Builders of robot arms and small humanoids need a brushless joint actuator: one self-contained unit that bolts between two links, turns the outer one and reports its angle. It serves shoulders, hips and knees, so it must hold a load continuously, take short shocks and add little weight to the limb. The robot must know each joint's angle at switch-on, before anything moves.

The unit works indoors in dry air, bolted to a metal link, and may not leak lubricant onto the robot. Power and CAN pass from joint to joint through the unit. The maker needs 2,000 a year. It is a motion-components firm with machining, gear cutting, sheet work, presswork, winding and electronics assembly, and the usual suppliers of castings, mouldings, forgings, heat treatment, coatings, bearings and magnets.

| Item | Target or limit |
|---|---|
| Continuous output | 30 N m at 40 rpm (125 W) |
| Payload | 6.1 kg at 0.5 m |
| Peak torque | 97 N m |
| Speed, unloaded | 60 rpm |
| Supply | 24 V; some robots 48 V |
| Tilting moment from the link | 15 N m running, 35 N m briefly |
| Backlash at the output | 20 arcmin at most |
| Output angle | absolute over one turn, steps of 0.01° or finer |
| Envelope | 85 mm diameter, 70 mm long |
| Mass | 700 g at most |
| Rear mounting | six M3 on a 68 mm circle, two in line with the power plugs; screws enter 4.5 to 6 mm |
| Front mounting | 61 mm pilot; twelve M4 on 68.5 mm; shoulder 20 mm behind the output face |
| Output face | six M4 on 31.5 mm; three 4 mm dowels on 20 mm; 12 mm pilot |
| Plugs | two XT30(2+2), one three-pin JST GH |

# The design

## What 30 and 97 N m ask of a 76 mm case

The payload sets the continuous torque: 6.1 kg × 9.81 × 0.5 m = 30 N m. The front pilot limits everything ahead of the shoulder to 61 mm, so the output gearing goes in that nose and the motor in the wider part behind. A 76 mm case holds both mounting circles.

I choose 48:1. The motor then gives 30 / 48 = 0.63 N m continuously and 97 / 48 = 2.02 N m at peak, before losses, and turns at 2,880 rpm unloaded.

## Six choices that fix the layout

| Choice | Alternative | Why it loses |
|---|---|---|
| Two planetary stages, 8:1 and 6:1 | One planetary stage | The ring needs 47 times the sun's teeth: 12 × 47 × 0.4 mm = 226 mm across |
| Rotor outside the stator | Rotor inside | With the same 11 mm of iron and copper inside 67.1 mm, the gap radius falls from 31.1 to 22.6 mm, and torque by 28% at equal force |
| Input stage reaching into the stator's bore | Stator wholly behind it | The winding starts 8.9 mm further back; the unit grows from 62.5 to 71.4 mm |
| One crossed roller bearing, 40 × 51 × 5 | Two thin ball bearings, centres 6 mm apart | 35 N m / 6 mm puts 5.8 kN on each |
| Output planet pins held at both ends | Pins held in the flange alone | Prying gives about 930 MPa in the 5.1 mm seat; 7075 yields near 500 |
| Sensors on rotor and output | Rotor sensor alone | One rotor reading fits 48 output angles |

## A motor around the gears

The stator is 62 mm across with a 40 mm bore, 24 teeth and an 8.4 mm stack. Twenty-eight magnets run 0.25 mm outside it. Each tooth has 11 turns, so a phase has 88. With about 1 T in the gap, torque per amp is 1.5 × 88 × 0.93 × 2 × 1 T × 8.4 mm × 31.1 mm = 0.064 N m.

- At 11.3 A it gives 0.72 N m against 0.63. At 36:1 the joint would ask 0.83, too much.
- At 38.7 A it gives 2.5 N m before saturation, against 2.02.
- At 24 V it reaches about 3,100 rpm, or 64 at the output.

The field alternates at 2,880 / 60 × 14 = 672 Hz, hence thin electrical steel sheets.

The rotor runs in two 8 × 14 × 4 ball bearings under a wave washer. Its yoke is only 1 mm thick, because the rotor must enter through the barrel's 68 mm rim with 0.45 mm a side.

## Gears that share the load by three

The input stage has 12, 36 and 84 teeth of module 0.4; the output stage 15, 30 and 75 of module 0.7. At peak each output pin carries 97 / 3 / 15.75 mm = 2.05 kN and each input pin 16.2 / 3 / 9.6 mm = 0.56 kN. Planets run on needle cages and are themselves the outer races, so they are bearing steel hardened through.

The output ring's reaction is 97 × 75 / 90 = 81 N m. Six lugs pass it to the barrel, 450 N each. They lie behind the shoulder, where the case is wider; in the nose the wall outside the ring is 1.75 mm.

Mesh play of 0.05 mm at 15.75 mm radius is 10.9 arcmin. The input's 0.06 mm at 9.6 mm adds 21.5 / 6 = 3.6.

## Keeping grease in and angles known

A lip seal runs on the hard-anodised output flange. At the other end the stator seat closes the gear room, and the output sensor board is the lid of its one window. Four Hall sensors there read a ring magnet on the planet cage; opposed pairs cancel common drift. A chip under the driver reads a magnet in the rotor shaft.

## Pieces and how they are made

At 2,000 a year most pieces are machined from bar. The lamination, at 48,000 a year, earns a die.

| Pieces | Material | Process and what it asks of the shape |
|---|---|---|
| Barrel, stator seat | 6061-T6 | turn, mill, anodise; bearing and gear seats in one chucking |
| Rear plate, driver cap | 6061-T6 | turn, mill, anodise; pockets with round corners |
| Bearing retainer, output flange | 7075-T6 | turn, mill, anodise; flange hard-coated |
| Planet cage, keeper plate | 7075-T6 | turned rings, milled out for the planets |
| Inner clamp; bearing plug | 7075-T6 | cut from sheet; turned |
| Wire guard | 6063-T6 | extrude, saw, tap; constant section |
| Suns | 16MnCr5 | turn, hob, case-harden; teeth and spline in one pass |
| Planets | 100Cr6 | turn, hob, harden, grind the bore |
| Ring gears | 42CrMo4 | turn, mill, broach; not quenched after cutting, so they stay round |
| Input carrier | 42CrMo4 | cut from plate, ream, broach |
| Rotor shaft | stainless 303 | turn, broach, grind; non-magnetic round the encoder magnet |
| Rotor hub; rotor yoke | 6061-T6; S235 | turn, mill; turn from tube |
| Laminations | M270-35A | compound die, phosphate film |
| Driver and sensor boards | FR4 | etch, reflow |
| Thermal pad | silicone | die-cut |

Bearings, needle cages, pins, washers, seal, magnets, sockets and screws are bought.

## Leads past a spinning rotor

Three phase leads and three signal leads leave ahead of the rotor and follow the barrel's wall. A guard leaves 1.5 mm behind it for the 1.4 mm phase leads. They turn inward in a channel of the rear plate and rise through its slot, where silicone holds them. The phases loop over the board's edge and are soldered from above; the signal leads end in plugs. No cable crosses a moving joint.

Six 100 V transistors suit a 48 V bus. They face the rear plate through a 2 mm pad pressed to 1.6 mm. The two sockets are wired in parallel for chaining. At 24 V two joints take 14 A of a socket's 15 A, to be tested, but 32 A at peak against 30 A: the host must stagger peaks and feed longer chains at more points.

## Building from both ends

The flange, with its pins and roller bearing, enters from the front, followed by the retainer. From the rear come clamp, ring gear, planets and cage, then the built input stage. Its bearing, screw and plug go in from the front. Stator and seat follow as one unit, then guard, rotor, rear plate, driver and cap. Scallops in the barrel's rim let the seat's screw ears pass, so the stator comes out again in service.

## Verdict on each target

| Target | Verdict |
|---|---|
| 30 N m at 40 rpm; 6.1 kg at 0.5 m | To be tested. At about 7 A and 24 V, 168 W in less 125 W out leaves 43 W of heat. The link must cool the case to 1.5 K/W, and the case still runs some 64 K above the room, hot enough to burn. Safe touch is missed: before release a hand guard must cover it and the hot end of the link. Its shape has to be worked out with that link and the brake; cooling with it on and the heat of its own skin are to be tested. Missed for the payload when the joint's axis is upright: it then tilts the bearing with 30 N m, over the 20 allowed in running, so that link needs a second bearing. Holding still, one phase can take twice its mean heat, unseen by a thermistor on another; the standstill current limit has to be worked out |
| 97 N m | To be tested: gear teeth, the keeper plate's M2 screws, and the flange's 1.25 mm wall between pin seats and bearing. With half the pin load on the keeper, each M2 screw sees 0.26 kN sideways; friction at 1.2 kN of preload holds 0.18, so that joint must be recalculated and, if need be, dowelled |
| 60 rpm | To be tested; 64 calculated |
| 24 and 48 V | To be tested. Above 36 V the host needs a soft start, and it must absorb braking energy |
| Tilt 15 / 35 N m | To be tested. The bearing is allowed 20 / 40; heavier links need a second bearing |
| Backlash 20 arcmin | To be tested: 14.5 from nominal tooth play and about 3 more from the needles' play, before tolerances and wear |
| Angle steps 0.01° | Met by calculation: with signals over half the 16-bit converter's range, a count is 57.3° / 16,384 = 0.0035°; accuracy and noise to be tested after calibration. The magnet's one pole pair makes it absolute over one turn |
| 85 × 70 mm | Open until brake and hand guard are drawn: 76 × 62.5 without them, which leaves them 9 mm across and 7.5 mm along |
| 700 g | Open until brake and hand guard are weighed: 638 g without them, which leaves them 62 g |
| Mounting faces and plugs | Met in size: M3 threads 5 mm long with room for 6, shoulder at 20 mm, pilots 61 and 12 mm. At the rear, friction alone (coefficient 0.15) needs 3.2 kN of preload per M3 at peak torque, over the 2.9 kN proof load of class 8.8, so the host must be asked for class 12.9; to be tested |
| No grease leak | To be tested |
| 2,000 a year | Not shown: hours per unit have to be set against the maker's capacity; not costed |

Safety when power goes is missed: there is no brake, so an arm sinks and can trap someone. Before release the rotor needs a brake that holds over 0.63 N m without current; its fit has to be worked out.

There are two more weak spots. The case seams have no gaskets, so the unit has no ingress rating. The thin rotor yoke works at an estimated 2 T, above the 1.7 T usually advised; at 1.25 mm it would leave only 0.2 mm a side in the rim. This stays open: a field calculation must show 2.02 N m plus the gears' losses at 38.7 A, or the stator must shrink for a thicker yoke.

design.py (build123d, millimetres) builds the pieces and their assembly, and ends with product, the parts list, where each made piece names the folder of its shop programs. Its other words: bodies: what moves as one, the first standing still; joins: how the copies of a body hold; joints: a tree, each at 0 in the pose drawn; couples: gears, screws, belts and cables; cables: drawn only; order: each copy with the way it comes from, and how far; show: about six seconds of the product at work; stands: false if it is held, hung or bolted down; mounted: what a wall, door or bench holds; planet: wheels on a carrier; part_of: the larger machine; in_place: wound, tied or threaded where it sits; yearly: how many are made in a year; spec: the ratings, loads, sizes and flows of such a product; drives: what moves each axis; tools: tool points with their payload; tolerances: datums, sizes and fits that matter, by piece. Part 1 of 2:

FILE: design.py
"""Robot joint actuator: outer-rotor motor, two planetary stages (48:1), crossed roller bearing, two encoders and a driver."""

import functools
import math
from collections import namedtuple

from build123d import *


# Each piece has its axis along Z, pointing to the rear. A size that ends in _Z is measured from the output face.
EDGE, LEAD = 0.2, 0.3  # edge break and lead-in
FIT, BOND, PRESS = 0.03, 0.04, 0.02  # on the shaft's diameter: pilot play, glue gap, interference
NIP = 0.1  # left open beside a clamped face, so that the load goes through that face
BEARING_NIP = 0.3  # the same beside the roller bearing, whose rings may be 0.12 narrow
PITCH = {2: 0.4, 2.5: 0.45, 3: 0.5, 4: 0.7}
CLEARANCE = {2: 2.2, 2.5: 2.7, 3: 3.4}
RUN_OUT = 1.75  # pitches drilled beyond a blind thread

# Envelope
CASE_D, NOSE_D, BODY_L, CAP_H = 76, 61, 52.5, 10
SHOULDER_Z, PLATE_T = 20, 3
PLATE_Z = BODY_L - PLATE_T

# Hole circles: diameter, count, first angle, thread or hole size
Holes = namedtuple("Holes", "circle count start d")
REAR_MOUNT = Holes(68, 6, 0, 3)  # mounting face: 6 x M3 on PCD 68; the host's screws enter 4.5 to 6
FRONT_MOUNT = Holes(68.5, 12, 15, 4)  # mounting face: 12 x M4 on PCD 68.5
PLATE_SCREWS = Holes(71.5, 8, 22.5, 2)
CAP_SCREWS = Holes(52, 4, 45, 2)
RETAINER_SCREWS = Holes(56, 8, 22.5, 2.5)
SEAT_SCREWS = REAR_MOUNT._replace(circle=67.4, d=2.5)  # outside the stator, reached through the scallops of the barrel's rim
CAGE_SCREWS = Holes(33, 3, 60, 3)
CAGE_DOWELS = Holes(24.8, 3, 60, 3)
CARRIER_SCREWS = Holes(21, 3, 60, 2)
PLATE_DOWELS = Holes(72, 4, 45, 2)
HUB_SCREWS = Holes(21, 4, 45, 2)
HUB_WINDOWS = Holes(41, 8, 22.5, 12)

# Bought rings: bore, outside, width
Ring = namedtuple("Ring", "bore d width")
ROLLER_BEARING, ROTOR_BEARING, SUN_BEARING = Ring(40, 51, 5), Ring(8, 14, 4), Ring(6, 12, 4)
RING_MAGNET, WAVE_WASHER, SUN_WASHER = Ring(40, 44, 1.5), Ring(11.4, 13.8, 0.5), Ring(3.2, 7, 0.5)
SEAL = Ring(44, 49, 2.5)

# Planetary stages, 8:1 and 6:1
Stage = namedtuple("Stage", "module sun planet ring face backlash needles race_d washer hub_d pin_l spline_d spline_bore")
INPUT = Stage(0.4, 12, 36, 84, 6, 0.06, Ring(4, 7, 7), 7.01, Ring(4.1, 8, 0.3), 10, 11.8, 5.3, 4.3)  # race G6, for pins h5
OUTPUT = Stage(0.7, 15, 30, 75, 12, 0.05, Ring(6, 9, 10), 9.02, Ring(6.1, 12, 1.2), 14.5, 22, 11.4, 9.8)  # race F6, for pins m6
PLANETS, SHIFT, PRESSURE_ANGLE, END_PLAY = 3, 0.3, 20, 0.2
INPUT_PINS, OUTPUT_PINS = (Holes(s.module * (s.sun + s.planet), PLANETS, 0, s.needles.bore) for s in (INPUT, OUTPUT))
INPUT_PIN_SEAT = INPUT_PINS.d - PRESS  # stock undersize reamer for pressed pins
KEEPER_PIN_SEAT, KEEPER_PIN_PILOT = INPUT_PINS.d + FIT, 3.5  # stock oversize reamer and its drill: the keeper slips over all three pins
PIN_SEAT_POSITION = 0.02  # the zone that holds each of these seats
PIN_LEDGE, PIN_LEDGE_T = 0.3, 0.3  # the step that stops a pin at the end of a through hole
INPUT_GAP, OUTPUT_GAP = (s.needles.width + 2 * s.washer.width + 2 * END_PLAY for s in (INPUT, OUTPUT))
INPUT_RATIO, OUTPUT_RATIO = (1 + s.ring / s.sun for s in (INPUT, OUTPUT))
RingGear = namedtuple("RingGear", "d length lugs lug_l blend")
INPUT_RING = RingGear(37, 8.2, Holes(38.4, 6, 30, 3), 1.5, 1.1)
OUTPUT_RING = RingGear(57.5, OUTPUT.face, Holes(60, 6, 30, 6.4), 2, 1.6)
LUG_PLAY = 0.15

# Output flange, clamp, cage and plug
FLANGE_D, FLANGE_LIP, CLAMP_T, CLAMP_BORE, CAGE_T = SEAL.bore, 4.5, 1.5, 10.6, 2.3
CLAMP_Z = FLANGE_LIP + ROLLER_BEARING.width
FLANGE_T = CLAMP_Z - BEARING_NIP
OUTPUT_MOUNT = Holes(OUTPUT_PINS.circle, 6, 30, 4)  # output face: 6 x M4 on PCD 31.5
OUTPUT_DOWELS, OUTPUT_DOWEL_DEPTH = Holes(20, 3, 30, 4), 6  # and 3 blind dowel holes 4 H7 on PCD 20
OUTPUT_PIN_Z, OUTPUT_THREAD_L, REAM_STOCK, REAM_ROOM = 3.6, 6.5, 0.2, 0.5
CAGE_DOWEL_Z, CAGE_DOWEL_L = 5, 10
CAGE_Z = CLAMP_Z + CLAMP_T
CAGE_H = OUTPUT_GAP + CAGE_T
CAGE_BORE, PLANET_ROOM, CAGE_GRIP, CAGE_COUNTERBORE = 18, 23.2, 9, 6
OUTPUT_MESH_Z = CAGE_Z + OUTPUT_GAP / 2
OUTPUT_RING_Z = OUTPUT_MESH_Z - OUTPUT.face / 2
SUN_Z = CLAMP_Z - SUN_BEARING.width
PLUG_D, PLUG_H, PLUG_FLOOR, PLUG_BORE, PLUG_HOLE = SUN_BEARING.d + 3 * PRESS, 3.5, 0.9, 10, 7.5

# Output sun, input carrier and keeper
CARRIER_Z, CARRIER_T, CARRIER_D, CARRIER_SCREW_L, HEAD_SUNK = 26.5, 3, 27, 8, 0.1
SUN_SHOULDER_D, SUN_SHOULDER_L, SUN_THREAD, SUN_THREAD_L = 7.5, 1.8, 3, 5.3
KEEPER_T, KEEPER_BORE, KEEPER_LEG_BORE, KEEPER_ROOM, KEEPER_THREAD_L = 1.5, 10, 14, 15.8, 6
KEEPER_Z, KEEPER_H = CARRIER_Z + CARRIER_T, INPUT_GAP + KEEPER_T
INPUT_MESH_Z = KEEPER_Z + INPUT_GAP / 2

# Retainer and seal
RETAINER_Z, RETAINER_T, RETAINER_POCKET_DEPTH, RETAINER_BORE, ABUTMENT_D = 0.5, 2.8, 1.5, 44.6, 47.5
RETAINER_H = FLANGE_LIP - RETAINER_Z
SEAL_WALL, SEAL_LIP_T, SEAL_LIP_L, SEAL_GRIP = 0.7, 0.4, 2.1, 0.1

# Screw pockets, open to the rim
POCKET_DEPTH, POCKET_BLEND = 1.6, 1.4
PLATE_POCKET_W, CAP_POCKET_W, RETAINER_POCKET_W = 4.7, 4.1, 5.2

# Barrel
BARREL_Z = RETAINER_Z + RETAINER_T + BEARING_NIP
BARREL_L, NOSE_L = PLATE_Z - BARREL_Z, SHOULDER_Z - BARREL_Z
NOTCH_W, NOTCH_DEPTH, NOTCH_REACH = 7, 1.2, 3.5
RIM_BORE, RIM_L, MOTOR_BORE, DECK_Z = 68, 6, 72.8, 28.5
PLANET_RELIEF_D, PLANET_RELIEF = 54.5, 0.5  # only the ring gear's rim bears on the shoulder
FRONT_THREAD_L, RETAINER_THREAD_L, SEAT_THREAD_L, PLATE_THREAD_L, CAGE_THREAD_L = 6, 5.4, 4.8, 4.3, 6.3
WIRE_ANGLE, SIDE_SCREW_SPREAD, SIDE_SCREW_Z, SIDE_SCREW, SIDE_HEAD_D = 90, 7.5, 37.4, 2, 3.6
SIDE_ANGLES = (WIRE_ANGLE - SIDE_SCREW_SPREAD, WIRE_ANGLE + SIDE_SCREW_SPREAD)
SIDE_HEAD_R, SIDE_SCREW_L = CASE_D / 2 - HEAD_SUNK, 3.5
PLATE_DOWEL_L, PLATE_DOWEL_OUT, PLATE_DOWEL_HOLE = 6, 2, 2.05  # they carry the torque when the host holds the rear plate
WIRE_WAY_W, WIRE_WAY_CORNER = 22, 2.1

# Wire guard
GUARD_Z, GUARD_L, GUARD_W, GUARD_T, GUARD_RIB_W, GUARD_BLEND = 35, 10, 18.4, 0.9, 3.6, 0.5

# Stator and its seat
STATOR_D, STATOR_BORE, STATOR_Z, STATOR_FLAT = 62, 40, 34, 19.6
SLOTS, LAMINATIONS, LAMINATION_T = 24, 24, 0.35
SLOT_ROOT_D, TOOTH_W, SHOE_T, SLOT_MOUTH = 44, 2.8, 1, 1.8
STACK = LAMINATIONS * LAMINATION_T
COIL_LAYERS = ((22.4, 0.9), (26.2, 1.6))  # inner radius and build: eight turns, and three more on their outer end
COIL_TO, COIL_END, LINER, LINK_R, LINK_T = 29.6, 2.2, 0.2, 25, 1.3
SEAT_Z, INPUT_RING_Z = OUTPUT_RING_Z + OUTPUT_RING.length + NIP, DECK_Z + NIP
SKIRT_L, SKIRT_BORE = DECK_Z - SEAT_Z, 55.2
SEAT_D, SEAT_T, SEAT_COLLAR_D, SEAT_ROOM_D, SEAT_LIP, SEAT_END_T = 67.6, 2, 43.5, 35.6, 0.6, 1.3
BOSS_D, BOSS_BORE, SEAT_EAR_D, EAR_BLEND = 16.4, 12.4, 5, 1.6
SENSOR_ANGLE, SENSOR_SLOT_W, SENSOR_SLOT_FROM, SENSOR_WINDOW_TO, SENSOR_SLOT_FLOOR = 77, 9, 22, 26.3, 0.8

# Rotor
POLES, AIR_GAP, MAGNET_T, MAGNET_W, YOKE_T, YOKE_L = 28, 0.25, 1.3, 5.8, 1, 10.4
YOKE_BORE = STATOR_D + 2 * (AIR_GAP + MAGNET_T)
ROTOR_D = YOKE_BORE + 2 * YOKE_T
SHAFT_Z, SHAFT_L, SHAFT_PILOT_D, SHAFT_FLANGE_D, SHAFT_FLANGE_T = 40, 12.8, 9.6, 25, 2
WEB_Z, WEB_T, HUB_BOSS_H, HUB_BORE, HUB_BEVEL, HUB_HAUNCH = 46.3, 1.4, 0.6, 63, 3, 1.4
COMB_H, COMB_PLAY = 1.5, 0.1  # the hub's fingers space the magnets
HUB_Z = STATOR_Z + STACK
HUB_H = WEB_Z + WEB_T - HUB_Z
SHANK_L, INPUT_SUN_L = 7.5, 9.8
ENCODER_MAGNET_D, ENCODER_MAGNET_T, MAGNET_POCKET_D, MAGNET_POCKET_L = 6, 2.5, 6.1, 3.2  # sunk to give the chip about 70 mT
SHAFT_END_Z = SHAFT_Z + SHAFT_L

# Driver cap
CAP_D, CAP_FOOT_H, SOCKET_FLAT, SERIAL_FLAT = 57, 1.8, 26.9, 27.5
CAP_BORE, CAP_TOP_T, FLAT_WALL, CAP_BOSS_D, CAP_BLEND = 54, 1, 1.2, 5.8, 2.1
WINDOW_W, WINDOW_CORNER = 14.4, 1.05
SERIAL_WINDOW_W, SERIAL_WINDOW_H = 12, 5  # the lamps shine out beside the plug

# Rear plate, hidden side and under the cap
PLATE_RECESS_D, PLATE_RECESS, PLATE_BOSS_H = 43, 1.5, 1.6
POST_H, POST_W, POST_BORE, POST_ANGLE, BOARD_SCREW_R, BOARD_SCREW = 2.1, 5, 42, 27, 23.5, 2
POST_ANGLES = (POST_ANGLE, 180 - POST_ANGLE, 180 + POST_ANGLE, -POST_ANGLE)
PLATE_STEP, SPIGOT_H, MOUNT_BOSS_D = 1, 2, 5.4  # a boss of the spigot lengthens each mounting thread
SPIGOT_BORE = REAR_MOUNT.circle - MOUNT_BOSS_D
WIRE_SLOT_FROM, WIRE_SLOT_D, CHANNEL_DEPTH = 20, 55.2, 2

# Boards and what stands on them
BOARD_T, BOARD_GAP, BOARD_TONGUE_W = 1.2, 0.5, 13
BOARD_Z = BODY_L + POST_H
BOARD_TOP_Z = BOARD_Z + BOARD_T
PHASE_PITCH, PHASE_Y, PHASE_HOLE_D = 3.2, 16.7, 1.6
LEAD_X, LEAD_NOTCH_Y = 9.25, 21.5
FET_SIZE, FET_PITCH, FET_Y, FETS = (5, 6, 1), 5.8, 11.5, 6
PAD_W, PAD_L, PAD_T, PAD_CORNER, PAD_SUNK = 34, 6.4, 2, 2.1, 0.5
SENSOR_T, SENSOR_FROM, SENSOR_TO, SENSOR_SCREW_R, SENSOR_SCREW_SPREAD = 1, 18.8, 27.2, 24.5, 22
SOCKET_W, SOCKET_H, SOCKET_L, SOCKET_WALL, SOCKET_DEPTH, SOCKET_FACE = 13.6, 5.2, 9, 0.5, 6, 26.2  # mates with an XT30(2+2)-F plug
ANCHOR_D, ANCHOR_BACK, ANCHOR_SPAN, ANCHOR_EAR_D, ANCHOR_EAR_H = 0.8, 3.1, 14.7, 2, 2  # two soldered legs take the plug's push and pull
ANCHORS_AT = [(-ANCHOR_BACK, side * ANCHOR_SPAN / 2) for side in (-1, 1)]
Contact = namedtuple("Contact", "y height d setback leg")  # tip and leg are measured back from the socket's mouth
PLUS, MINUS = (Contact(y, SOCKET_H / 2, 1.8, 0.2, 13.1) for y in (-4.6, 0.4))
CAN_HIGH, CAN_LOW = (Contact(4.8, height, 0.6, 3.5, leg) for height, leg in ((1.6, 11.1), (3.6, 13.1)))
CONTACTS, LEG_PLAY = (PLUS, MINUS, CAN_HIGH, CAN_LOW), 0.2
SERIAL_SIZE, SERIAL_FACE = (7, 4.1, 4.25), 25  # mates with a JST GH 3-pin plug, 1.25 pitch
SH_DEPTH, SH_H, SH_FACE, SH_GRIP, SH_MOUTH = 4.25, 2.9, 18.2, 2, 3  # JST SH, 1.0 pitch
SENSOR_WAYS, THERMISTOR_WAYS = 6, 2
PHASE_LEAD_D, SENSOR_LEAD_D, THERMISTOR_LEAD_D = 1.4, 1.2, 0.5
THERMISTOR_SIZE, THERMISTOR_R, THERMISTOR_ANGLE = (3, 1.6, 1), 27, 112.5

BASE = (Align.CENTER, Align.CENTER, Align.MIN)
HANG = (Align.CENTER, Align.CENTER, Align.MAX)
OUTWARD = (Align.MIN, Align.CENTER)


def polar(radius, angle):
    return radius * math.cos(math.radians(angle)), radius * math.sin(math.radians(angle))


def around(holes):
    return PolarLocations(holes.circle / 2, holes.count, holes.start)


def level(z):
    return Plane.XY.offset(z)


def radial(radius, angle, z):
    """A place on a cylinder, its Z pointing outward."""
    return Rot(0, 0, angle) * Pos(radius, 0, z) * Rot(0, 90, 0)


def corners(profile):
    """The (radius, z) corners of a turned profile given as (diameter, z) or (diameter, z, chamfer)."""
    points, out = [(d / 2, z) for d, z, *_ in profile], []
    for k, (here, (_, _, *size)) in enumerate(zip(points, profile)):
        for other in (points[k - 1], points[(k + 1) % len(points)]) if size else ():
            out.append(tuple(a + (b - a) * size[0] / math.dist(here, other) for a, b in zip(here, other)))
        if not size:
            out.append(here)
    return out


def half_section(profile):
    with BuildSketch(Plane.XZ) as section:
        with BuildLine():
            Polyline(corners(profile), close=True)
        make_face()
    return section.sketch


def tapped_hole(d, depth):
    """The room of a blind thread and its drilled run-out, down from z = 0."""
    with BuildPart() as hole:
        Cylinder(d / 2, depth, align=HANG)
        Cylinder((d - PITCH[d]) / 2, depth + RUN_OUT * PITCH[d], align=HANG)
    return hole.part


def dowel_hole(d, depth):
    """The room of a blind reamed hole, with its lead-in and drilled run-out, down from z = 0."""
    with BuildPart() as hole:
        Cylinder(d / 2, depth, align=HANG)
        Cylinder((d - REAM_STOCK) / 2, depth + REAM_ROOM, align=HANG)
        Cone(d / 2, d / 2 + EDGE, EDGE, align=HANG)
    return hole.part


def on_circle(vertices, d):
    return [v for v in vertices if abs(math.hypot(v.X, v.Y) - d / 2) < 1e-4]


def toothed(module, teeth, shift, thinning, radii, first=0):
    """Involute teeth. radii: bottom of the gap, start and end of the flank, top of the tooth."""
    alpha = math.radians(PRESSURE_ANGLE)
    base = module * teeth / 2 * math.cos(alpha)
    bottom, start, end, top = radii

    def half_angle(r):
        roll = math.acos(min(base / r, 1))
        thickness = math.pi / 2 + 2 * shift * math.tan(alpha) - thinning / module
        return math.degrees(thickness / teeth + math.tan(alpha) - alpha - math.tan(roll) + roll)

    with BuildSketch() as outline:
        with BuildLine():
            for k in range(teeth):
                middle, step = first + k * 360 / teeth, 360 / teeth
                rise, fall = ([polar(r, middle + side * half_angle(r)) for r in (start, (start + end) / 2, end)] for side in (-1, 1))
                ThreePointArc(*rise)
                ThreePointArc(rise[-1], polar(top, middle), fall[-1])
                ThreePointArc(*fall[::-1])
                ThreePointArc(fall[0], polar(bottom, middle + step / 2), polar(start, middle + step - half_angle(start)))
        make_face()
    return outline.sketch


def tip_d(stage, teeth, shift):
    return stage.module * (teeth + 2 + 2 * shift)


def gear_outline(stage, teeth, shift):
    radii = [stage.module * (teeth / 2 + shift + height) for height in (-1.25, -1, 1, 1)]
    return toothed(stage.module, teeth, shift, stage.backlash / 2, radii)


def ring_bore(stage):
    """Inner teeth are shortened to 0.8 module, to clear the planets' root fillets."""
    return stage.module * (stage.ring - 2 * SHIFT - 2 * 0.8)


def ring_outline(stage):
    radii = [ring_bore(stage) / 2] * 2 + [stage.module * (stage.ring / 2 - SHIFT + height) for height in (1.08, 1.25)]
    return toothed(stage.module, stage.ring, -SHIFT, -stage.backlash / 2, radii, 180 / stage.ring)


def spline_outline(stage, play=0):
    """A sun's own teeth, shortened, are the spline that drives it: this is the hole for them."""
    return toothed(stage.module, stage.sun, SHIFT, stage.backlash / 2 - play, [stage.spline_bore / 2] * 2 + [stage.spline_d / 2] * 2)


def lobed(d, lobes, lobe_d, blend, way=1):
    """A disc with round lobes (way 1) or round bites (way -1), blended into its rim."""
    rim, centre, reach = d / 2, lobes.circle / 2, d / 2 + way * blend
    spread = math.degrees(math.acos((reach ** 2 + centre ** 2 - (lobe_d / 2 + blend) ** 2) / (2 * reach * centre)))
    with BuildSketch() as outline:
        with BuildLine():
            for k in range(lobes.count):
                angle, step = lobes.start + k * 360 / lobes.count, 360 / lobes.count
                middle, joints = Vector(polar(centre, angle)), []
                for side in (-1, 1):
                    pivot, foot = Vector(polar(reach, angle + side * spread)), Vector(polar(rim, angle + side * spread))
                    joints.append(middle + (pivot - middle).normalized() * lobe_d / 2)
                    ThreePointArc(foot, pivot + ((foot + joints[-1]) / 2 - pivot).normalized() * blend, joints[-1])
                ThreePointArc(joints[0], polar(centre + way * lobe_d / 2, angle), joints[1])
                ThreePointArc(*[polar(rim, angle + turn) for turn in (spread, step / 2, step - spread)])
        make_face()
    return outline.sketch


def lug_pockets(ring):
    return lobed(ring.d - 2 * FIT, ring.lugs, ring.lugs.d + LUG_PLAY, ring.blend + EDGE)


def pocketed(d, screws, width):
    """A disc less its screw pockets, which open to the rim with rounded mouths."""
    return lobed(d, screws, width, POCKET_BLEND, -1)


def wire_way(d):
    """The leads' way toward the top of the case, out to diameter d."""
    with BuildSketch() as way:
        with Locations((0, WIRE_SLOT_FROM)):
            Rectangle(WIRE_WAY_W, d / 2, align=(Align.CENTER, Align.MIN))
        Circle(d / 2, mode=Mode.INTERSECT)
        fillet(way.vertices(), WIRE_WAY_CORNER)
    return way.sketch


# ---------------------------------------------------------------- Case

BARREL_PROFILE = [
    (ROLLER_BEARING.d, 0, LEAD), (NOSE_D, 0, EDGE), (NOSE_D, NOSE_L), (CASE_D, NOSE_L, LEAD), (CASE_D, BARREL_L, EDGE),
    (RIM_BORE, BARREL_L, LEAD), (RIM_BORE, BARREL_L - RIM_L), (MOTOR_BORE, BARREL_L - RIM_L), (MOTOR_BORE, DECK_Z - BARREL_Z),
    (OUTPUT_RING.d, DECK_Z - BARREL_Z, LEAD), (OUTPUT_RING.d, OUTPUT_RING_Z - BARREL_Z), (PLANET_RELIEF_D, OUTPUT_RING_Z - BARREL_Z),
    (PLANET_RELIEF_D, OUTPUT_RING_Z - PLANET_RELIEF - BARREL_Z), (ABUTMENT_D, OUTPUT_RING_Z - PLANET_RELIEF - BARREL_Z),
    (ABUTMENT_D, CLAMP_Z - BARREL_Z), (ROLLER_BEARING.d, CLAMP_Z - BARREL_Z)]
LUG_POCKET_L = SKIRT_L + NIP + OUTPUT_RING.lug_l + EDGE


def index_notch():
    with BuildSketch() as notch:
        with Locations(polar(CASE_D / 2, WIRE_ANGLE)):
            RectangleRounded(NOTCH_W, 2 * NOTCH_REACH, WIRE_WAY_CORNER)
    return notch.sketch


def rim_scallops():
    """They clear the rear plate's bosses and the host's screws, and pass the stator seat's ears."""
    return lobed(RIM_BORE - 2 * FIT, REAR_MOUNT, MOUNT_BOSS_D + 2 * EDGE, EAR_BLEND)


def make_barrel():
    threads = [(RETAINER_SCREWS, RETAINER_THREAD_L, 0, 180), (FRONT_MOUNT, FRONT_THREAD_L, NOSE_L, 180),
               (SEAT_SCREWS, SEAT_THREAD_L, DECK_Z - BARREL_Z, 0), (PLATE_SCREWS, PLATE_THREAD_L, BARREL_L, 0)]
    dowel = dowel_hole(PLATE_DOWELS.d, PLATE_DOWEL_L - PLATE_DOWEL_OUT)
    with BuildPart() as barrel:
        revolve(half_section(BARREL_PROFILE), Axis.Z)
        extrude(level(NOSE_L) * index_notch(), NOTCH_DEPTH, mode=Mode.SUBTRACT)
        extrude(level(DECK_Z - BARREL_Z) * lug_pockets(OUTPUT_RING), -LUG_POCKET_L, mode=Mode.SUBTRACT)
        extrude(level(BARREL_L) * wire_way(MOTOR_BORE), -RIM_L, mode=Mode.SUBTRACT)
        extrude(level(BARREL_L) * rim_scallops(), -RIM_L - LEAD, mode=Mode.SUBTRACT)
        for holes, depth, z, flip in threads:
            hole = tapped_hole(holes.d, depth)
            with Locations(level(z)), around(holes):
                add(hole, rotation=(flip, 0, 0), mode=Mode.SUBTRACT)
        with Locations(level(BARREL_L)), around(PLATE_DOWELS):
            add(dowel, mode=Mode.SUBTRACT)
        with Locations(*[radial(SIDE_HEAD_R, angle, SIDE_SCREW_Z - BARREL_Z) for angle in SIDE_ANGLES]):
            CounterSinkHole(CLEARANCE[SIDE_SCREW] / 2, SIDE_HEAD_D / 2, CASE_D - MOTOR_BORE, 90)
    return barrel.part


def board_posts():
    """Four posts carry the driver board, and their outer faces centre the cap."""
    with BuildSketch() as posts:
        for angle in POST_ANGLES:
            Rectangle(CAP_BORE, POST_W, rotation=angle, align=OUTWARD)
        Circle(CAP_BORE / 2 - FIT, mode=Mode.INTERSECT)
        Circle(POST_BORE / 2, mode=Mode.SUBTRACT)
    return posts.sketch


def pad_outline():
    """The thermal pad, and the pocket that locates it under the transistors."""
    with BuildSketch() as outline:
        RectangleRounded(PAD_W, PAD_L, PAD_CORNER)
    return outline.sketch


PAD_PLACE = Pos(0, FET_Y)
PLATE_SEAT_DEPTH = SHAFT_END_Z + WAVE_WASHER.width - PLATE_Z
BOARD_SCREWS_AT = [polar(BOARD_SCREW_R, angle) for angle in POST_ANGLES]


def spigot_outline():
    return lobed(RIM_BORE - FIT, REAR_MOUNT, MOUNT_BOSS_D, EAR_BLEND)


PLATE_HOLLOW = [(0, -SPIGOT_H), (SPIGOT_BORE + 2 * LEAD, -SPIGOT_H), (SPIGOT_BORE, LEAD - SPIGOT_H), (SPIGOT_BORE, -PLATE_STEP),
                (PLATE_RECESS_D, -PLATE_STEP), (PLATE_RECESS_D, 0), (0, 0)]


def make_rear_plate():
    with BuildPart() as plate:
        extrude(spigot_outline(), -SPIGOT_H)
        chamfer(plate.edges().group_by(Axis.Z)[0], LEAD)
        revolve(half_section(PLATE_HOLLOW), Axis.Z, mode=Mode.SUBTRACT)
        Cylinder(CASE_D / 2, PLATE_T - POCKET_DEPTH, align=BASE)
        extrude(level(PLATE_T) * pocketed(CASE_D, PLATE_SCREWS, PLATE_POCKET_W), -POCKET_DEPTH)
        chamfer(plate.edges().group_by(Axis.Z)[-1], EDGE)
        extrude(level(PLATE_T) * board_posts(), POST_H)
        Cylinder(BOSS_D / 2, PLATE_T + PLATE_BOSS_H, align=BASE)
        Hole(BOSS_BORE / 2)
        Cylinder(ROTOR_BEARING.d / 2, PLATE_SEAT_DEPTH, align=BASE, mode=Mode.SUBTRACT)
        chamfer(plate.edges(Select.LAST).filter_by(GeomType.CIRCLE).sort_by(Axis.Z)[0], LEAD)
        with BuildSketch():
            Circle(PLATE_RECESS_D / 2)
            Circle(BOSS_D / 2, mode=Mode.SUBTRACT)
        extrude(amount=PLATE_RECESS, mode=Mode.SUBTRACT)
        extrude(level(-SPIGOT_H) * wire_way(MOTOR_BORE), SPIGOT_H + CHANNEL_DEPTH, mode=Mode.SUBTRACT)
        extrude(wire_way(WIRE_SLOT_D), PLATE_T, mode=Mode.SUBTRACT)
        extrude(level(PLATE_T) * PAD_PLACE * pad_outline(), -PAD_SUNK, mode=Mode.SUBTRACT)
        with around(PLATE_DOWELS), Locations(Rot(180, 0, 0)):
            CounterSinkHole(PLATE_DOWEL_HOLE / 2, PLATE_DOWELS.d / 2 + EDGE, PLATE_DOWEL_OUT + EDGE, 118)
        with around(PLATE_SCREWS):
            Hole(CLEARANCE[PLATE_SCREWS.d] / 2)
        with Locations(level(PLATE_T)), around(REAR_MOUNT):
            CounterSinkHole(REAR_MOUNT.d / 2, (REAR_MOUNT.d + EDGE) / 2, PLATE_T + SPIGOT_H, 90)
        with around(CAP_SCREWS):
            Hole(CAP_SCREWS.d / 2)
        with Locations(*BOARD_SCREWS_AT):
            Hole(BOARD_SCREW / 2)
    return plate.part


def within_flats(inset):
    with BuildSketch() as field:
        with Locations((0, inset - SERIAL_FLAT)):
            Rectangle(2 * (SOCKET_FLAT - inset), CASE_D, align=(Align.CENTER, Align.MIN))
    return field.sketch


def cap_room(inset=0):
    """The cap's hollow, between its flats and screw bosses."""
    flats = within_flats(FLAT_WALL + inset)
    bore = lobed(CAP_BORE - 2 * inset, CAP_SCREWS, CAP_BOSS_D + 2 * inset, CAP_BLEND - inset, -1)
    with BuildSketch() as room:
        add(bore)
        add(flats, mode=Mode.INTERSECT)
    return room.sketch


def socket_lane():
    """The cap's foot is relieved so that it slips over both sockets."""
    with BuildSketch() as lane:
        RectangleRounded(2 * SOCKET_FACE + WINDOW_W - SOCKET_W, WINDOW_W, WINDOW_CORNER)
    return lane.sketch


CAP_DEPTH = CAP_H - CAP_TOP_T
SERIAL_WINDOW_AT = BOARD_TOP_Z - BODY_L + SERIAL_SIZE[2] / 2


def make_driver_cap():
    with BuildPart() as cap:
        Cylinder(CAP_D / 2, CAP_H - POCKET_DEPTH, align=BASE)
        extrude(level(CAP_H) * pocketed(CAP_D, CAP_SCREWS, CAP_POCKET_W), -POCKET_DEPTH)
        extrude(within_flats(0), CAP_H, mode=Mode.INTERSECT)
        chamfer(cap.edges().group_by(Axis.Z)[-1], EDGE)
        Cylinder(CAP_D / 2, CAP_FOOT_H, align=BASE)
        extrude(cap_room(), CAP_DEPTH, mode=Mode.SUBTRACT)
        extrude(socket_lane(), CAP_FOOT_H + 2 * WINDOW_CORNER, mode=Mode.SUBTRACT)
        with BuildSketch(Plane.YZ), Locations((0, (CAP_FOOT_H + CAP_DEPTH) / 2)):
            RectangleRounded(WINDOW_W, CAP_DEPTH - CAP_FOOT_H, WINDOW_CORNER)
        extrude(amount=CAP_D / 2, both=True, mode=Mode.SUBTRACT)
        with BuildSketch(Plane.XZ), Locations((0, SERIAL_WINDOW_AT)):
            RectangleRounded(SERIAL_WINDOW_W, SERIAL_WINDOW_H, WINDOW_CORNER)
        extrude(amount=CAP_D / 2, mode=Mode.SUBTRACT)
        with around(CAP_SCREWS):
            Hole(CLEARANCE[CAP_SCREWS.d] / 2)
    return cap.part


RETAINER_PROFILE = [
    (SEAL.d, 0, LEAD), (NOSE_D, 0), (NOSE_D, RETAINER_T, EDGE), (ROLLER_BEARING.d - FIT, RETAINER_T),
    (ROLLER_BEARING.d - FIT, RETAINER_H, EDGE), (ABUTMENT_D, RETAINER_H), (ABUTMENT_D - 2 * LEAD, RETAINER_H - LEAD),
    (RETAINER_BORE, RETAINER_H - LEAD, LEAD), (RETAINER_BORE, SEAL.width), (SEAL.d, SEAL.width)]


def make_bearing_retainer():
    """It bears on the roller bearing alone; its screws are tightened crosswise to 0.3 N m."""
    with BuildPart() as retainer:
        extrude(pocketed(NOSE_D, RETAINER_SCREWS, RETAINER_POCKET_W), RETAINER_POCKET_DEPTH)
        chamfer(retainer.edges().group_by(Axis.Z)[0], EDGE)
        with Locations(level(RETAINER_POCKET_DEPTH)):
            Cylinder(NOSE_D / 2, RETAINER_T, align=BASE)
        revolve(half_section(RETAINER_PROFILE), Axis.Z, mode=Mode.INTERSECT)
        with around(RETAINER_SCREWS):
            Hole(CLEARANCE[RETAINER_SCREWS.d] / 2)
    return retainer.part


SEAT_CEILING = SHAFT_Z - SEAT_LIP - SEAT_Z
SEAT_H = SHAFT_Z + ROTOR_BEARING.width - SEAT_Z
SEAT_RING_STOP = INPUT_RING_Z + INPUT_RING.length - SEAT_Z
SEAT_LUG_FLOOR = INPUT_RING_Z + INPUT_RING.lug_l + EDGE - SEAT_Z
SEAT_BLANK_D = SEAT_SCREWS.circle + SEAT_EAR_D + 2 * LEAD
SEAT_PROFILE = [
    (SKIRT_BORE, 0), (OUTPUT_RING.d - FIT, 0, LEAD), (OUTPUT_RING.d - FIT, SKIRT_L), (SEAT_BLANK_D, SKIRT_L), (SEAT_BLANK_D, SKIRT_L + SEAT_T),
    (SEAT_COLLAR_D, SKIRT_L + SEAT_T), (SEAT_COLLAR_D, STATOR_Z - SEAT_Z), (STATOR_BORE - BOND, STATOR_Z - SEAT_Z),
    (STATOR_BORE - BOND, HUB_Z - SEAT_Z, LEAD), (BOSS_D, HUB_Z - SEAT_Z), (BOSS_D, SEAT_H, EDGE), (ROTOR_BEARING.d, SEAT_H, LEAD),
    (ROTOR_BEARING.d, SHAFT_Z - SEAT_Z), (BOSS_BORE, SHAFT_Z - SEAT_Z), (BOSS_BORE, SEAT_CEILING), (SEAT_ROOM_D, SEAT_CEILING),
    (SEAT_ROOM_D, SEAT_RING_STOP), (INPUT_RING.d, SEAT_RING_STOP), (INPUT_RING.d, SKIRT_L, LEAD), (SKIRT_BORE, SKIRT_L)]
SENSOR_HOLES_AT, SENSOR_SCREWS_AT = (
    [polar(SENSOR_SCREW_R, middle + half + side * SENSOR_SCREW_SPREAD) for half in (0, 180) for side in (-1, 1)] for middle in (90, SENSOR_ANGLE))


def sensor_slot(to):
    with BuildSketch() as slot:
        with PolarLocations(SENSOR_SLOT_FROM, 1, SENSOR_ANGLE):
            RectangleRounded(to - SENSOR_SLOT_FROM, SENSOR_SLOT_W, WIRE_WAY_CORNER, align=OUTWARD)
    return slot.sketch


def seat_outline():
    return lobed(SEAT_D, SEAT_SCREWS, SEAT_EAR_D, EAR_BLEND)


def make_stator_seat():
    """It shuts the greased gear room, and comes out with the stator on it. The sensor board is the lid of its one window."""
    eared = seat_outline()
    with BuildPart() as seat:
        revolve(half_section(SEAT_PROFILE), Axis.Z)
        extrude(eared, SEAT_H, mode=Mode.INTERSECT)
        extrude(lug_pockets(INPUT_RING), SEAT_LUG_FLOOR, mode=Mode.SUBTRACT)
        extrude(level(SKIRT_L) * sensor_slot(SENSOR_WINDOW_TO), SENSOR_SLOT_FLOOR, mode=Mode.SUBTRACT)
        extrude(level(SKIRT_L + SENSOR_SLOT_FLOOR) * sensor_slot(CASE_D / 2), SEAT_T, mode=Mode.SUBTRACT)
        with BuildSketch(level(SEAT_CEILING + SEAT_END_T)):
            Circle(SEAT_ROOM_D / 2)
            Circle(BOSS_D / 2, mode=Mode.SUBTRACT)
        extrude(amount=STACK, mode=Mode.SUBTRACT)
        with BuildSketch(level(STATOR_Z - SEAT_Z)), Locations((STATOR_FLAT, 0)):
            Rectangle(SEAT_T, STATOR_BORE, align=OUTWARD)
        extrude(amount=STACK, mode=Mode.SUBTRACT)
        with around(SEAT_SCREWS):
            Hole(CLEARANCE[SEAT_SCREWS.d] / 2)
        with Locations(*SENSOR_SCREWS_AT):
            Hole(BOARD_SCREW / 2)
    return seat.part


def guard_outline():
    """A curved shield on two ribs: the phase leads run between the ribs, the signal leads outside them."""
    with BuildSketch() as outline:
        for angle in SIDE_ANGLES:
            Rectangle(CASE_D, GUARD_RIB_W, rotation=angle, align=OUTWARD)
        Circle(MOTOR_BORE / 2, mode=Mode.INTERSECT)
        Circle(RIM_BORE / 2 + GUARD_T)
        fillet([v for v in on_circle(outline.vertices(), RIM_BORE + 2 * GUARD_T) if v.Y > 1], GUARD_BLEND)
        Circle(RIM_BORE / 2, mode=Mode.SUBTRACT)
        Rectangle(CASE_D, GUARD_W, rotation=WIRE_ANGLE, align=OUTWARD, mode=Mode.INTERSECT)
    return outline.sketch


def make_wire_guard():
    with BuildPart() as guard:
        extrude(guard_outline(), GUARD_L)
        with Locations(*[radial(MOTOR_BORE / 2, angle, SIDE_SCREW_Z - GUARD_Z) for angle in SIDE_ANGLES]):
            Hole(SIDE_SCREW / 2)
    return guard.part


# ---------------------------------------------------------------- Output

FLANGE_PROFILE = [(SUN_BEARING.d, 0, LEAD), (FLANGE_D, 0, 2 * LEAD), (FLANGE_D, FLANGE_LIP), (ROLLER_BEARING.bore, FLANGE_LIP),
                  (ROLLER_BEARING.bore, FLANGE_T, LEAD), (SUN_BEARING.d, FLANGE_T, EDGE)]


def make_output_flange():
    """All holes but the bore are blind. The planet pins sit H7/m6, which leaves the bearing seat beside them round."""
    thread, mounting = tapped_hole(CAGE_SCREWS.d, CAGE_THREAD_L), tapped_hole(OUTPUT_MOUNT.d, OUTPUT_THREAD_L)
    dowel, host_dowel = dowel_hole(CAGE_DOWELS.d, FLANGE_T - CAGE_DOWEL_Z), dowel_hole(OUTPUT_DOWELS.d, OUTPUT_DOWEL_DEPTH)
    pin_seat = dowel_hole(OUTPUT_PINS.d, FLANGE_T - OUTPUT_PIN_Z)
    with BuildPart() as flange:
        revolve(half_section(FLANGE_PROFILE), Axis.Z)
        with around(OUTPUT_MOUNT):
            add(mounting, rotation=(180, 0, 0), mode=Mode.SUBTRACT)
        with around(OUTPUT_DOWELS):
            add(host_dowel, rotation=(180, 0, 0), mode=Mode.SUBTRACT)
        with Locations(level(FLANGE_T)):
            with around(OUTPUT_PINS):
                add(pin_seat, mode=Mode.SUBTRACT)
            with around(CAGE_SCREWS):
                add(thread, mode=Mode.SUBTRACT)
            with around(CAGE_DOWELS):
                add(dowel, mode=Mode.SUBTRACT)
    return flange.part


CLAMP_PIN_HOLE = OUTPUT_PINS.d + 0.3  # the pins only pass through: flange and cage carry them


def clamp_slots():
    """Each passes a cage screw and its dowel."""
    with BuildSketch() as slots:
        with PolarLocations((CAGE_SCREWS.circle + CAGE_DOWELS.circle) / 4, CAGE_SCREWS.count, CAGE_SCREWS.start):
            SlotCenterToCenter((CAGE_SCREWS.circle - CAGE_DOWELS.circle) / 2, CLEARANCE[CAGE_SCREWS.d])
    return slots.sketch


def make_inner_clamp():
    with BuildPart() as clamp:
        Cylinder(FLANGE_D / 2, CLAMP_T, align=BASE)
        Hole(CLAMP_BORE / 2)
        with around(OUTPUT_PINS):
            Hole(CLAMP_PIN_HOLE / 2)
        extrude(clamp_slots(), CLAMP_T, mode=Mode.SUBTRACT)
    return clamp.part


CAGE_DOWEL_DEPTH = CAGE_DOWEL_Z + CAGE_DOWEL_L + REAM_ROOM - CAGE_Z
CAGE_PROFILE = [(CAGE_BORE, 0), (FLANGE_D - 1, 0, EDGE), (FLANGE_D - 1, CAGE_H - RING_MAGNET.width),
                (RING_MAGNET.bore - BOND, CAGE_H - RING_MAGNET.width), (RING_MAGNET.bore - BOND, CAGE_H, LEAD), (CAGE_BORE, CAGE_H, EDGE)]


def make_planet_cage():
    """It props the planet pins' far ends, shuts them in, and passes their share of the torque to the flange by dowels."""
    dowel = dowel_hole(CAGE_DOWELS.d, CAGE_DOWEL_DEPTH)
    with BuildPart() as cage:
        revolve(half_section(CAGE_PROFILE), Axis.Z)
        with around(OUTPUT_PINS):
            Cylinder(PLANET_ROOM / 2, OUTPUT_GAP, align=BASE, mode=Mode.SUBTRACT)
            Hole(OUTPUT_PINS.d / 2 - PIN_LEDGE)
            with Locations(Location((0, 0, OUTPUT_GAP), (180, 0, 0))):
                CounterSinkHole(OUTPUT_PINS.d / 2, OUTPUT_PINS.d / 2 + EDGE, CAGE_T - PIN_LEDGE_T, 90)
        with Locations(level(CAGE_H)), around(CAGE_SCREWS):
            CounterBoreHole(CLEARANCE[CAGE_SCREWS.d] / 2, CAGE_COUNTERBORE / 2, CAGE_H - CAGE_GRIP)
        with around(CAGE_DOWELS):
            add(dowel, rotation=(180, 0, 0), mode=Mode.SUBTRACT)
    return cage.part


PLUG_PROFILE = [(PLUG_HOLE, 0), (PLUG_D, 0, EDGE), (PLUG_D, PLUG_H, LEAD), (PLUG_BORE, PLUG_H), (PLUG_BORE, PLUG_FLOOR), (PLUG_HOLE, PLUG_FLOOR)]


def make_bearing_plug():
    """It holds the sealed sun bearing. The sun screw and its washer pass its hole, and a puller hooks behind its lip."""
    with BuildPart() as plug:
        revolve(half_section(PLUG_PROFILE), Axis.Z)
    return plug.part


# ---------------------------------------------------------------- Gears
# A planet is its needles' outer race, so it is bearing steel, hardened through: a case thin enough for these teeth wouldn't carry them.
# Suns and planets are hobbed to size and hardened, their flanks not ground
# The rings are cut from steel tempered to 32 HRC and never quenched, so they stay round; they aren't nitrided

def lug_band(ring):
    """Between its lugs a ring stands clear of its bore: only the turned seat fits."""
    return lobed(ring.d - FIT - 2 * EDGE, ring.lugs, ring.lugs.d, ring.blend)


def ring_gear(stage, ring):
    seat_d, seat_l = ring.d - FIT, ring.length - ring.lug_l
    with BuildPart() as gear:
        Cylinder(seat_d / 2, seat_l, align=BASE)
        chamfer(gear.edges().sort_by(Axis.Z)[0], LEAD)
        extrude(level(seat_l) * lug_band(ring), ring.lug_l)
        extrude(ring_outline(stage), ring.length, mode=Mode.SUBTRACT)
    return gear.part


def make_output_ring_gear():
    return ring_gear(OUTPUT, OUTPUT_RING)


def make_input_ring_gear():
    return ring_gear(INPUT, INPUT_RING)


def planet_profile(stage):
    """The blank, about its middle plane. Its hub is as wide as the needle cage and its end play."""
    tip, rim, hub = tip_d(stage, stage.planet, -SHIFT), stage.face / 2, (stage.needles.width + END_PLAY) / 2
    inner = stage.hub_d - 2 * abs(rim - hub)
    side = [(stage.race_d, hub, EDGE), (inner, hub), (stage.hub_d, rim), (tip, rim, EDGE)]
    return [(d, -z, *size) for d, z, *size in side] + side[::-1]


def tooth_gaps(stage, teeth, shift):
    teeth_outline = gear_outline(stage, teeth, shift)
    with BuildSketch() as gaps:
        Circle(tip_d(stage, teeth, shift))
        add(teeth_outline, mode=Mode.SUBTRACT)
    return gaps.sketch


def planet(stage):
    with BuildPart() as gear:
        revolve(half_section(planet_profile(stage)), Axis.Z)
        extrude(level(-stage.face) * tooth_gaps(stage, stage.planet, -SHIFT), 2 * stage.face, mode=Mode.SUBTRACT)
    return gear.part


def make_input_planet():
    return planet(INPUT)


def make_output_planet():
    return planet(OUTPUT)


SUN_TEETH_FROM, SUN_L = SUN_BEARING.width + SUN_SHOULDER_L, CARRIER_Z + CARRIER_T - SUN_Z
OUTPUT_SUN_PROFILE = [
    (0, 0), (SUN_BEARING.bore, 0, LEAD), (SUN_BEARING.bore, SUN_BEARING.width), (SUN_SHOULDER_D, SUN_BEARING.width), (SUN_SHOULDER_D, SUN_TEETH_FROM),
    (tip_d(OUTPUT, OUTPUT.sun, SHIFT), SUN_TEETH_FROM, LEAD), (tip_d(OUTPUT, OUTPUT.sun, SHIFT), SUN_L - CARRIER_T),
    (OUTPUT.spline_d + PRESS, SUN_L - CARRIER_T), (OUTPUT.spline_d + PRESS, SUN_L, LEAD), (0, SUN_L)]


def make_output_sun():
    thread = tapped_hole(SUN_THREAD, SUN_THREAD_L)
    with BuildPart() as sun:
        revolve(half_section(OUTPUT_SUN_PROFILE), Axis.Z)
        extrude(tooth_gaps(OUTPUT, OUTPUT.sun, SHIFT), SUN_L, mode=Mode.SUBTRACT)
        add(thread, rotation=(180, 0, 0), mode=Mode.SUBTRACT)
    return sun.part


INPUT_SUN_PROFILE = [(0, 0), (tip_d(INPUT, INPUT.sun, SHIFT), 0, LEAD), (tip_d(INPUT, INPUT.sun, SHIFT), INPUT_SUN_L),
                     (INPUT.spline_d - FIT, INPUT_SUN_L), (INPUT.spline_d - FIT, INPUT_SUN_L + SHANK_L, LEAD), (0, INPUT_SUN_L + SHANK_L)]


def make_input_sun():
    with BuildPart() as sun:
        revolve(half_section(INPUT_SUN_PROFILE), Axis.Z)
        extrude(tooth_gaps(INPUT, INPUT.sun, SHIFT), INPUT_SUN_L + SHANK_L, mode=Mode.SUBTRACT)
    return sun.part


def make_input_carrier():
    with BuildPart() as carrier:
        Cylinder(CARRIER_D / 2, CARRIER_T, align=BASE)
        extrude(spline_outline(OUTPUT), CARRIER_T, mode=Mode.SUBTRACT)
        with Locations(level(CARRIER_T)), around(INPUT_PINS):
            Hole(INPUT_PINS.d / 2 - PIN_LEDGE)
            CounterSinkHole(INPUT_PIN_SEAT / 2, INPUT_PINS.d / 2 + EDGE, CARRIER_T - PIN_LEDGE_T, 90)
        with around(CARRIER_SCREWS), Locations(Rot(180, 0, 0)):
            CounterSinkHole(CLEARANCE[CARRIER_SCREWS.d] / 2, SIDE_HEAD_D / 2 + HEAD_SUNK, CARRIER_T, 90)
    return carrier.part


KEEPER_PROFILE = [(KEEPER_LEG_BORE, 0), (CARRIER_D, 0, EDGE), (CARRIER_D, KEEPER_H), (KEEPER_BORE, KEEPER_H), (KEEPER_BORE, INPUT_GAP), (KEEPER_LEG_BORE, INPUT_GAP)]


def make_keeper_plate():
    """The pins locate it, and it shuts them in. Its three legs are screwed to the carrier, and their length sets the planets' end play."""
    thread = tapped_hole(CARRIER_SCREWS.d, KEEPER_THREAD_L)
    with BuildPart() as keeper:
        revolve(half_section(KEEPER_PROFILE), Axis.Z)
        with around(INPUT_PINS):
            Cylinder(KEEPER_ROOM / 2, INPUT_GAP, align=BASE, mode=Mode.SUBTRACT)
            Hole(KEEPER_PIN_PILOT / 2)
            with Locations(Location((0, 0, INPUT_GAP), (180, 0, 0))):
                CounterSinkHole(KEEPER_PIN_SEAT / 2, INPUT_PINS.d / 2 + EDGE, KEEPER_T - PIN_LEDGE_T, 90)
        with around(CARRIER_SCREWS):
            add(thread, rotation=(180, 0, 0), mode=Mode.SUBTRACT)
    return keeper.part


# ---------------------------------------------------------------- Motor

def lamination_outline():
    with BuildSketch() as outline:
        Circle(STATOR_D / 2)
        Circle(STATOR_D / 2 - SHOE_T, mode=Mode.SUBTRACT)
        with PolarLocations(STATOR_D / 2, SLOTS):
            Rectangle(3 * SHOE_T, SLOT_MOUTH, mode=Mode.SUBTRACT)
        with PolarLocations(STATOR_BORE / 2, SLOTS, 180 / SLOTS):
            Rectangle((STATOR_D - STATOR_BORE - SHOE_T) / 2, TOOTH_W, align=OUTWARD)
        Circle(SLOT_ROOT_D / 2)
        fillet([v for v in on_circle(outline.vertices(), SLOT_ROOT_D) if abs(v.Y) > 1e-4], LEAD)
        with BuildSketch(mode=Mode.SUBTRACT):
            Circle(STATOR_BORE / 2)
            with Locations((STATOR_FLAT + BOND, 0)):
                Rectangle(SEAT_T, STATOR_BORE, align=OUTWARD, mode=Mode.SUBTRACT)
    return outline.sketch


def make_lamination():
    with BuildPart() as lamination:
        extrude(lamination_outline(), LAMINATION_T)
    return lamination.part


SHAFT_FLANGE_TOP, JOURNAL_D = WEB_Z - SHAFT_Z, ROTOR_BEARING.bore + PRESS / 4  # bearing seats k5

SHAFT_PROFILE = [
    (INPUT.spline_bore, 0, 2 * LEAD), (JOURNAL_D, 0, LEAD), (JOURNAL_D, ROTOR_BEARING.width), (SHAFT_PILOT_D, ROTOR_BEARING.width),
    (SHAFT_PILOT_D, SHAFT_FLANGE_TOP - SHAFT_FLANGE_T), (SHAFT_FLANGE_D, SHAFT_FLANGE_TOP - SHAFT_FLANGE_T), (SHAFT_FLANGE_D, SHAFT_FLANGE_TOP, EDGE),
    (SHAFT_PILOT_D - FIT, SHAFT_FLANGE_TOP), (SHAFT_PILOT_D - FIT, SHAFT_L - ROTOR_BEARING.width, EDGE), (JOURNAL_D, SHAFT_L - ROTOR_BEARING.width),
    (JOURNAL_D, SHAFT_L, LEAD), (MAGNET_POCKET_D, SHAFT_L), (MAGNET_POCKET_D, SHAFT_L - MAGNET_POCKET_L), (INPUT.spline_bore, SHAFT_L - MAGNET_POCKET_L)]


def make_rotor_shaft():
    """Austenitic steel, so that it is also the encoder magnet's non-magnetic holder."""
    with BuildPart() as shaft:
        revolve(half_section(SHAFT_PROFILE), Axis.Z)
        extrude(spline_outline(INPUT, FIT), SHAFT_L, mode=Mode.SUBTRACT)
        with around(HUB_SCREWS):
            Hole(HUB_SCREWS.d / 2)
    return shaft.part


HUB_PROFILE = [(HUB_BORE, -COMB_H), (YOKE_BORE - BOND, -COMB_H, LEAD), (YOKE_BORE - BOND, YOKE_L - STACK), (ROTOR_D, YOKE_L - STACK), (ROTOR_D, HUB_H, HUB_BEVEL),
               (SHAFT_FLANGE_D, HUB_H), (SHAFT_FLANGE_D, HUB_H + HUB_BOSS_H), (SHAFT_PILOT_D, HUB_H + HUB_BOSS_H),
               (SHAFT_PILOT_D, HUB_H - WEB_T, LEAD), (HUB_BORE, HUB_H - WEB_T, HUB_HAUNCH)]


def make_rotor_hub():
    with BuildPart() as hub:
        revolve(half_section(HUB_PROFILE), Axis.Z)
        with PolarLocations(HUB_BORE / 2, POLES):
            Box(ROTOR_D - HUB_BORE, MAGNET_W + COMB_PLAY, COMB_H, align=HANG, mode=Mode.SUBTRACT)
        with around(HUB_WINDOWS):
            Hole(HUB_WINDOWS.d / 2)
        with around(HUB_SCREWS):
            Hole(CLEARANCE[HUB_SCREWS.d] / 2)
    return hub.part


YOKE_PROFILE = [(YOKE_BORE, 0), (ROTOR_D, 0), (ROTOR_D, YOKE_L), (YOKE_BORE, YOKE_L, LEAD)]


def make_rotor_yoke():
    with BuildPart() as yoke:
        revolve(half_section(YOKE_PROFILE), Axis.Z)
    return yoke.part


# ---------------------------------------------------------------- Boards

def driver_outline():
    room = cap_room(BOARD_GAP)
    with BuildSketch() as outline:
        add(room)
        RectangleRounded(2 * SOCKET_FACE, BOARD_TONGUE_W, BOARD_GAP)
        with Locations((0, CAP_BORE / 2)):
            RectangleRounded(WIRE_WAY_W, CAP_BORE - 2 * LEAD_NOTCH_Y, WINDOW_CORNER, mode=Mode.SUBTRACT)
        fillet(outline.vertices().group_by(Axis.Y)[-1], BOARD_GAP)
        fillet([v for v in outline.vertices() if abs(abs(v.Y) - BOARD_TONGUE_W / 2) < 1e-4 and abs(v.X) < SOCKET_FLAT - FLAT_WALL], BOARD_GAP)
    return outline.sketch


PHASE_HOLES_AT = [(k * PHASE_PITCH, PHASE_Y) for k in (-1, 0, 1)]
FETS_AT = [((k - (FETS - 1) / 2) * FET_PITCH, FET_Y) for k in range(FETS)]


def make_driver_board():
    with BuildPart() as board:
        extrude(driver_outline(), BOARD_T)
        with Locations(*BOARD_SCREWS_AT):
            Hole(CLEARANCE[BOARD_SCREW] / 2)
        with Locations(*PHASE_HOLES_AT):
            Hole(PHASE_HOLE_D / 2)
        for contact in CONTACTS:
            with PolarLocations(SOCKET_FACE, 2), Locations((-contact.leg, contact.y)):
                Hole((contact.d + LEG_PLAY) / 2)
        with PolarLocations(SOCKET_FACE, 2), Locations(*ANCHORS_AT):
            Hole((ANCHOR_D + LEG_PLAY) / 2)
    return board.part


def sensor_outline():
    with BuildSketch() as outline:
        Circle(SENSOR_TO)
        Circle(SENSOR_FROM, mode=Mode.SUBTRACT)
    return outline.sketch


def make_sensor_board():
    """It overlaps the input ring gear's lugs, and is conformally coated against the grease."""
    with BuildPart() as board:
        extrude(sensor_outline(), SENSOR_T)
        with Locations(*SENSOR_HOLES_AT):
            Hole(CLEARANCE[BOARD_SCREW] / 2)
    return board.part


def make_thermal_pad():
    """Drawn free: the transistors press 0.4 into it."""
    with BuildPart() as pad:
        extrude(pad_outline(), PAD_T)
    return pad.part


# ---------------------------------------------------------------- Bought parts

def make_ring(ring):
    with BuildPart() as part:
        Cylinder(ring.d / 2, ring.width, align=BASE)
        Hole(ring.bore / 2)
    return part.part


def make_bearing_ring(bearing, outer):
    """The row of balls or crossed rollers is drawn as one with the outer ring, and runs in the inner ring's track."""
    pitch_d, element = (bearing.bore + bearing.d) / 2, (bearing.d - bearing.bore) / 8 + (0 if outer else FIT)
    seat, land = (bearing.d, pitch_d + 2 * LEAD) if outer else (bearing.bore, pitch_d - 2 * LEAD)
    with BuildPart() as ring:
        revolve(half_section([(seat, 0, EDGE), (land, 0), (land, bearing.width), (seat, bearing.width, EDGE)]), Axis.Z)
        with BuildSketch(Plane.XZ), Locations((pitch_d / 2, bearing.width / 2)):
            if bearing == ROLLER_BEARING:
                RegularPolygon(element, 4)
            else:
                Circle(element)
        revolve(axis=Axis.Z, mode=Mode.ADD if outer else Mode.SUBTRACT)
    return ring.part


def make_output_seal():
    """Drawn free: its rubber jacket and its lip, which faces the grease, each press SEAL_GRIP into their seat."""
    jacket, heel, lip = SEAL.d + 2 * SEAL_GRIP, SEAL.bore + 2 * SEAL_WALL, SEAL.bore - 2 * SEAL_GRIP
    profile = [(heel, 0), (jacket, 0), (jacket, SEAL.width, LEAD), (SEAL.d - 2 * SEAL_WALL, SEAL.width), (SEAL.d - 2 * SEAL_WALL, SEAL_WALL),
               (heel + SEAL_LIP_T, SEAL_WALL), (lip + 2 * SEAL_LIP_T, SEAL_LIP_L), (lip, SEAL_LIP_L)]
    with BuildPart() as seal:
        revolve(half_section(profile), Axis.Z)
    return seal.part


def make_needle_cage(stage):
    return make_ring(Ring(stage.needles.bore + BOND, stage.needles.d - FIT, stage.needles.width))


DOWEL_OVERSIZE = {2: 0.005, 3: 0.005, 4: 0, 6: 0.008}  # the middle of tolerance m6; the 4 mm pins are h5


def make_pin(d, length):
    with BuildPart() as pin:
        Cylinder((d + DOWEL_OVERSIZE[d]) / 2, length, align=BASE)
        chamfer(pin.edges().filter_by(GeomType.CIRCLE), LEAD)
    return pin.part


BUTTON_HEADS = {2: (3.5, 1.2, 1.3), 2.5: (4.7, 1.4, 1.5), 3: (5.7, 1.65, 2)}  # head diameter, height, key


def make_button_screw(d, length):
    head_d, head_h, key = BUTTON_HEADS[d]
    with BuildPart() as screw:
        with BuildSketch(Plane.XZ):
            with BuildLine():
                rim, crown = (head_d / 2, EDGE), (0.7 * key, head_h)
                Polyline(crown, (0, head_h), (0, -length), (d / 2 - EDGE, -length), (d / 2, EDGE - length), (d / 2, 0), (head_d / 2, 0), rim)
                RadiusArc(crown, rim, 0.55 * head_d)
            make_face()
        revolve(axis=Axis.Z)
        with BuildSketch(level(head_h)):
            RegularPolygon(key / 2, 6, major_radius=False)
        extrude(amount=-0.7 * head_h, mode=Mode.SUBTRACT)
    return screw.part


def make_cage_screw(d=CAGE_SCREWS.d, length=16, head_d=5.5, key=2.5):
    with BuildPart() as screw:
        revolve(half_section([(0, -length), (d, -length, LEAD), (d, 0), (head_d, 0), (head_d, d, EDGE), (0, d)]), Axis.Z)
        with BuildSketch(level(d)):
            RegularPolygon(key / 2, 6, major_radius=False)
        extrude(amount=-d / 2, mode=Mode.SUBTRACT)
    return screw.part


def make_countersunk_screw(length, recess=2, blade=0.5):
    with BuildPart() as screw:
        revolve(half_section([(0, -length), (SIDE_SCREW, -length, EDGE), (SIDE_SCREW, (SIDE_SCREW - SIDE_HEAD_D) / 2), (SIDE_HEAD_D, 0), (0, 0)]), Axis.Z)
        for plane in (Plane.XZ, Plane.YZ):
            with BuildSketch(plane):
                Polygon((-recess / 2, 0), (-blade / 2, -recess / 2), (blade / 2, -recess / 2), (recess / 2, 0), align=None)
            extrude(amount=blade / 2, both=True, mode=Mode.SUBTRACT)
    return screw.part


def make_rotor_magnet():
    with BuildPart() as magnet:
        with BuildSketch():
            Circle(YOKE_BORE / 2)
            Circle(YOKE_BORE / 2 - MAGNET_T, mode=Mode.SUBTRACT)
            Rectangle(ROTOR_D, MAGNET_W, rotation=90, align=OUTWARD, mode=Mode.INTERSECT)
        extrude(amount=STACK)
    return magnet.part


def make_encoder_magnet():
    with BuildPart() as magnet:
        Cylinder(ENCODER_MAGNET_D / 2, ENCODER_MAGNET_T, align=BASE)
        chamfer(magnet.edges().filter_by(GeomType.CIRCLE), EDGE)
    return magnet.part


def make_slot_insulation():
    """Epoxy resin, fused as a powder onto the slots and end faces of the bonded stack before it is wound."""
    iron = lamination_outline()
    with BuildPart() as coat:
        with BuildSketch(level(-LINER)):
            Circle((STATOR_D - SHOE_T) / 2)
            Circle(STATOR_D / 2 - SHOE_T - LINER, mode=Mode.SUBTRACT)
            with PolarLocations(STATOR_D / 2, SLOTS):
                Rectangle(3 * SHOE_T, SLOT_MOUTH - 2 * LINER, mode=Mode.SUBTRACT)
            with PolarLocations(STATOR_BORE / 2, SLOTS, 180 / SLOTS):
                Rectangle((STATOR_D - STATOR_BORE) / 2 - SHOE_T, TOOTH_W + 2 * LINER, align=OUTWARD)
            Circle(SLOT_ROOT_D / 2 + LINER)
            Circle(SLOT_ROOT_D / 2 - LINER, mode=Mode.SUBTRACT)
        extrude(amount=STACK + 2 * LINER)
        extrude(iron, STACK, mode=Mode.SUBTRACT)
    return coat.part
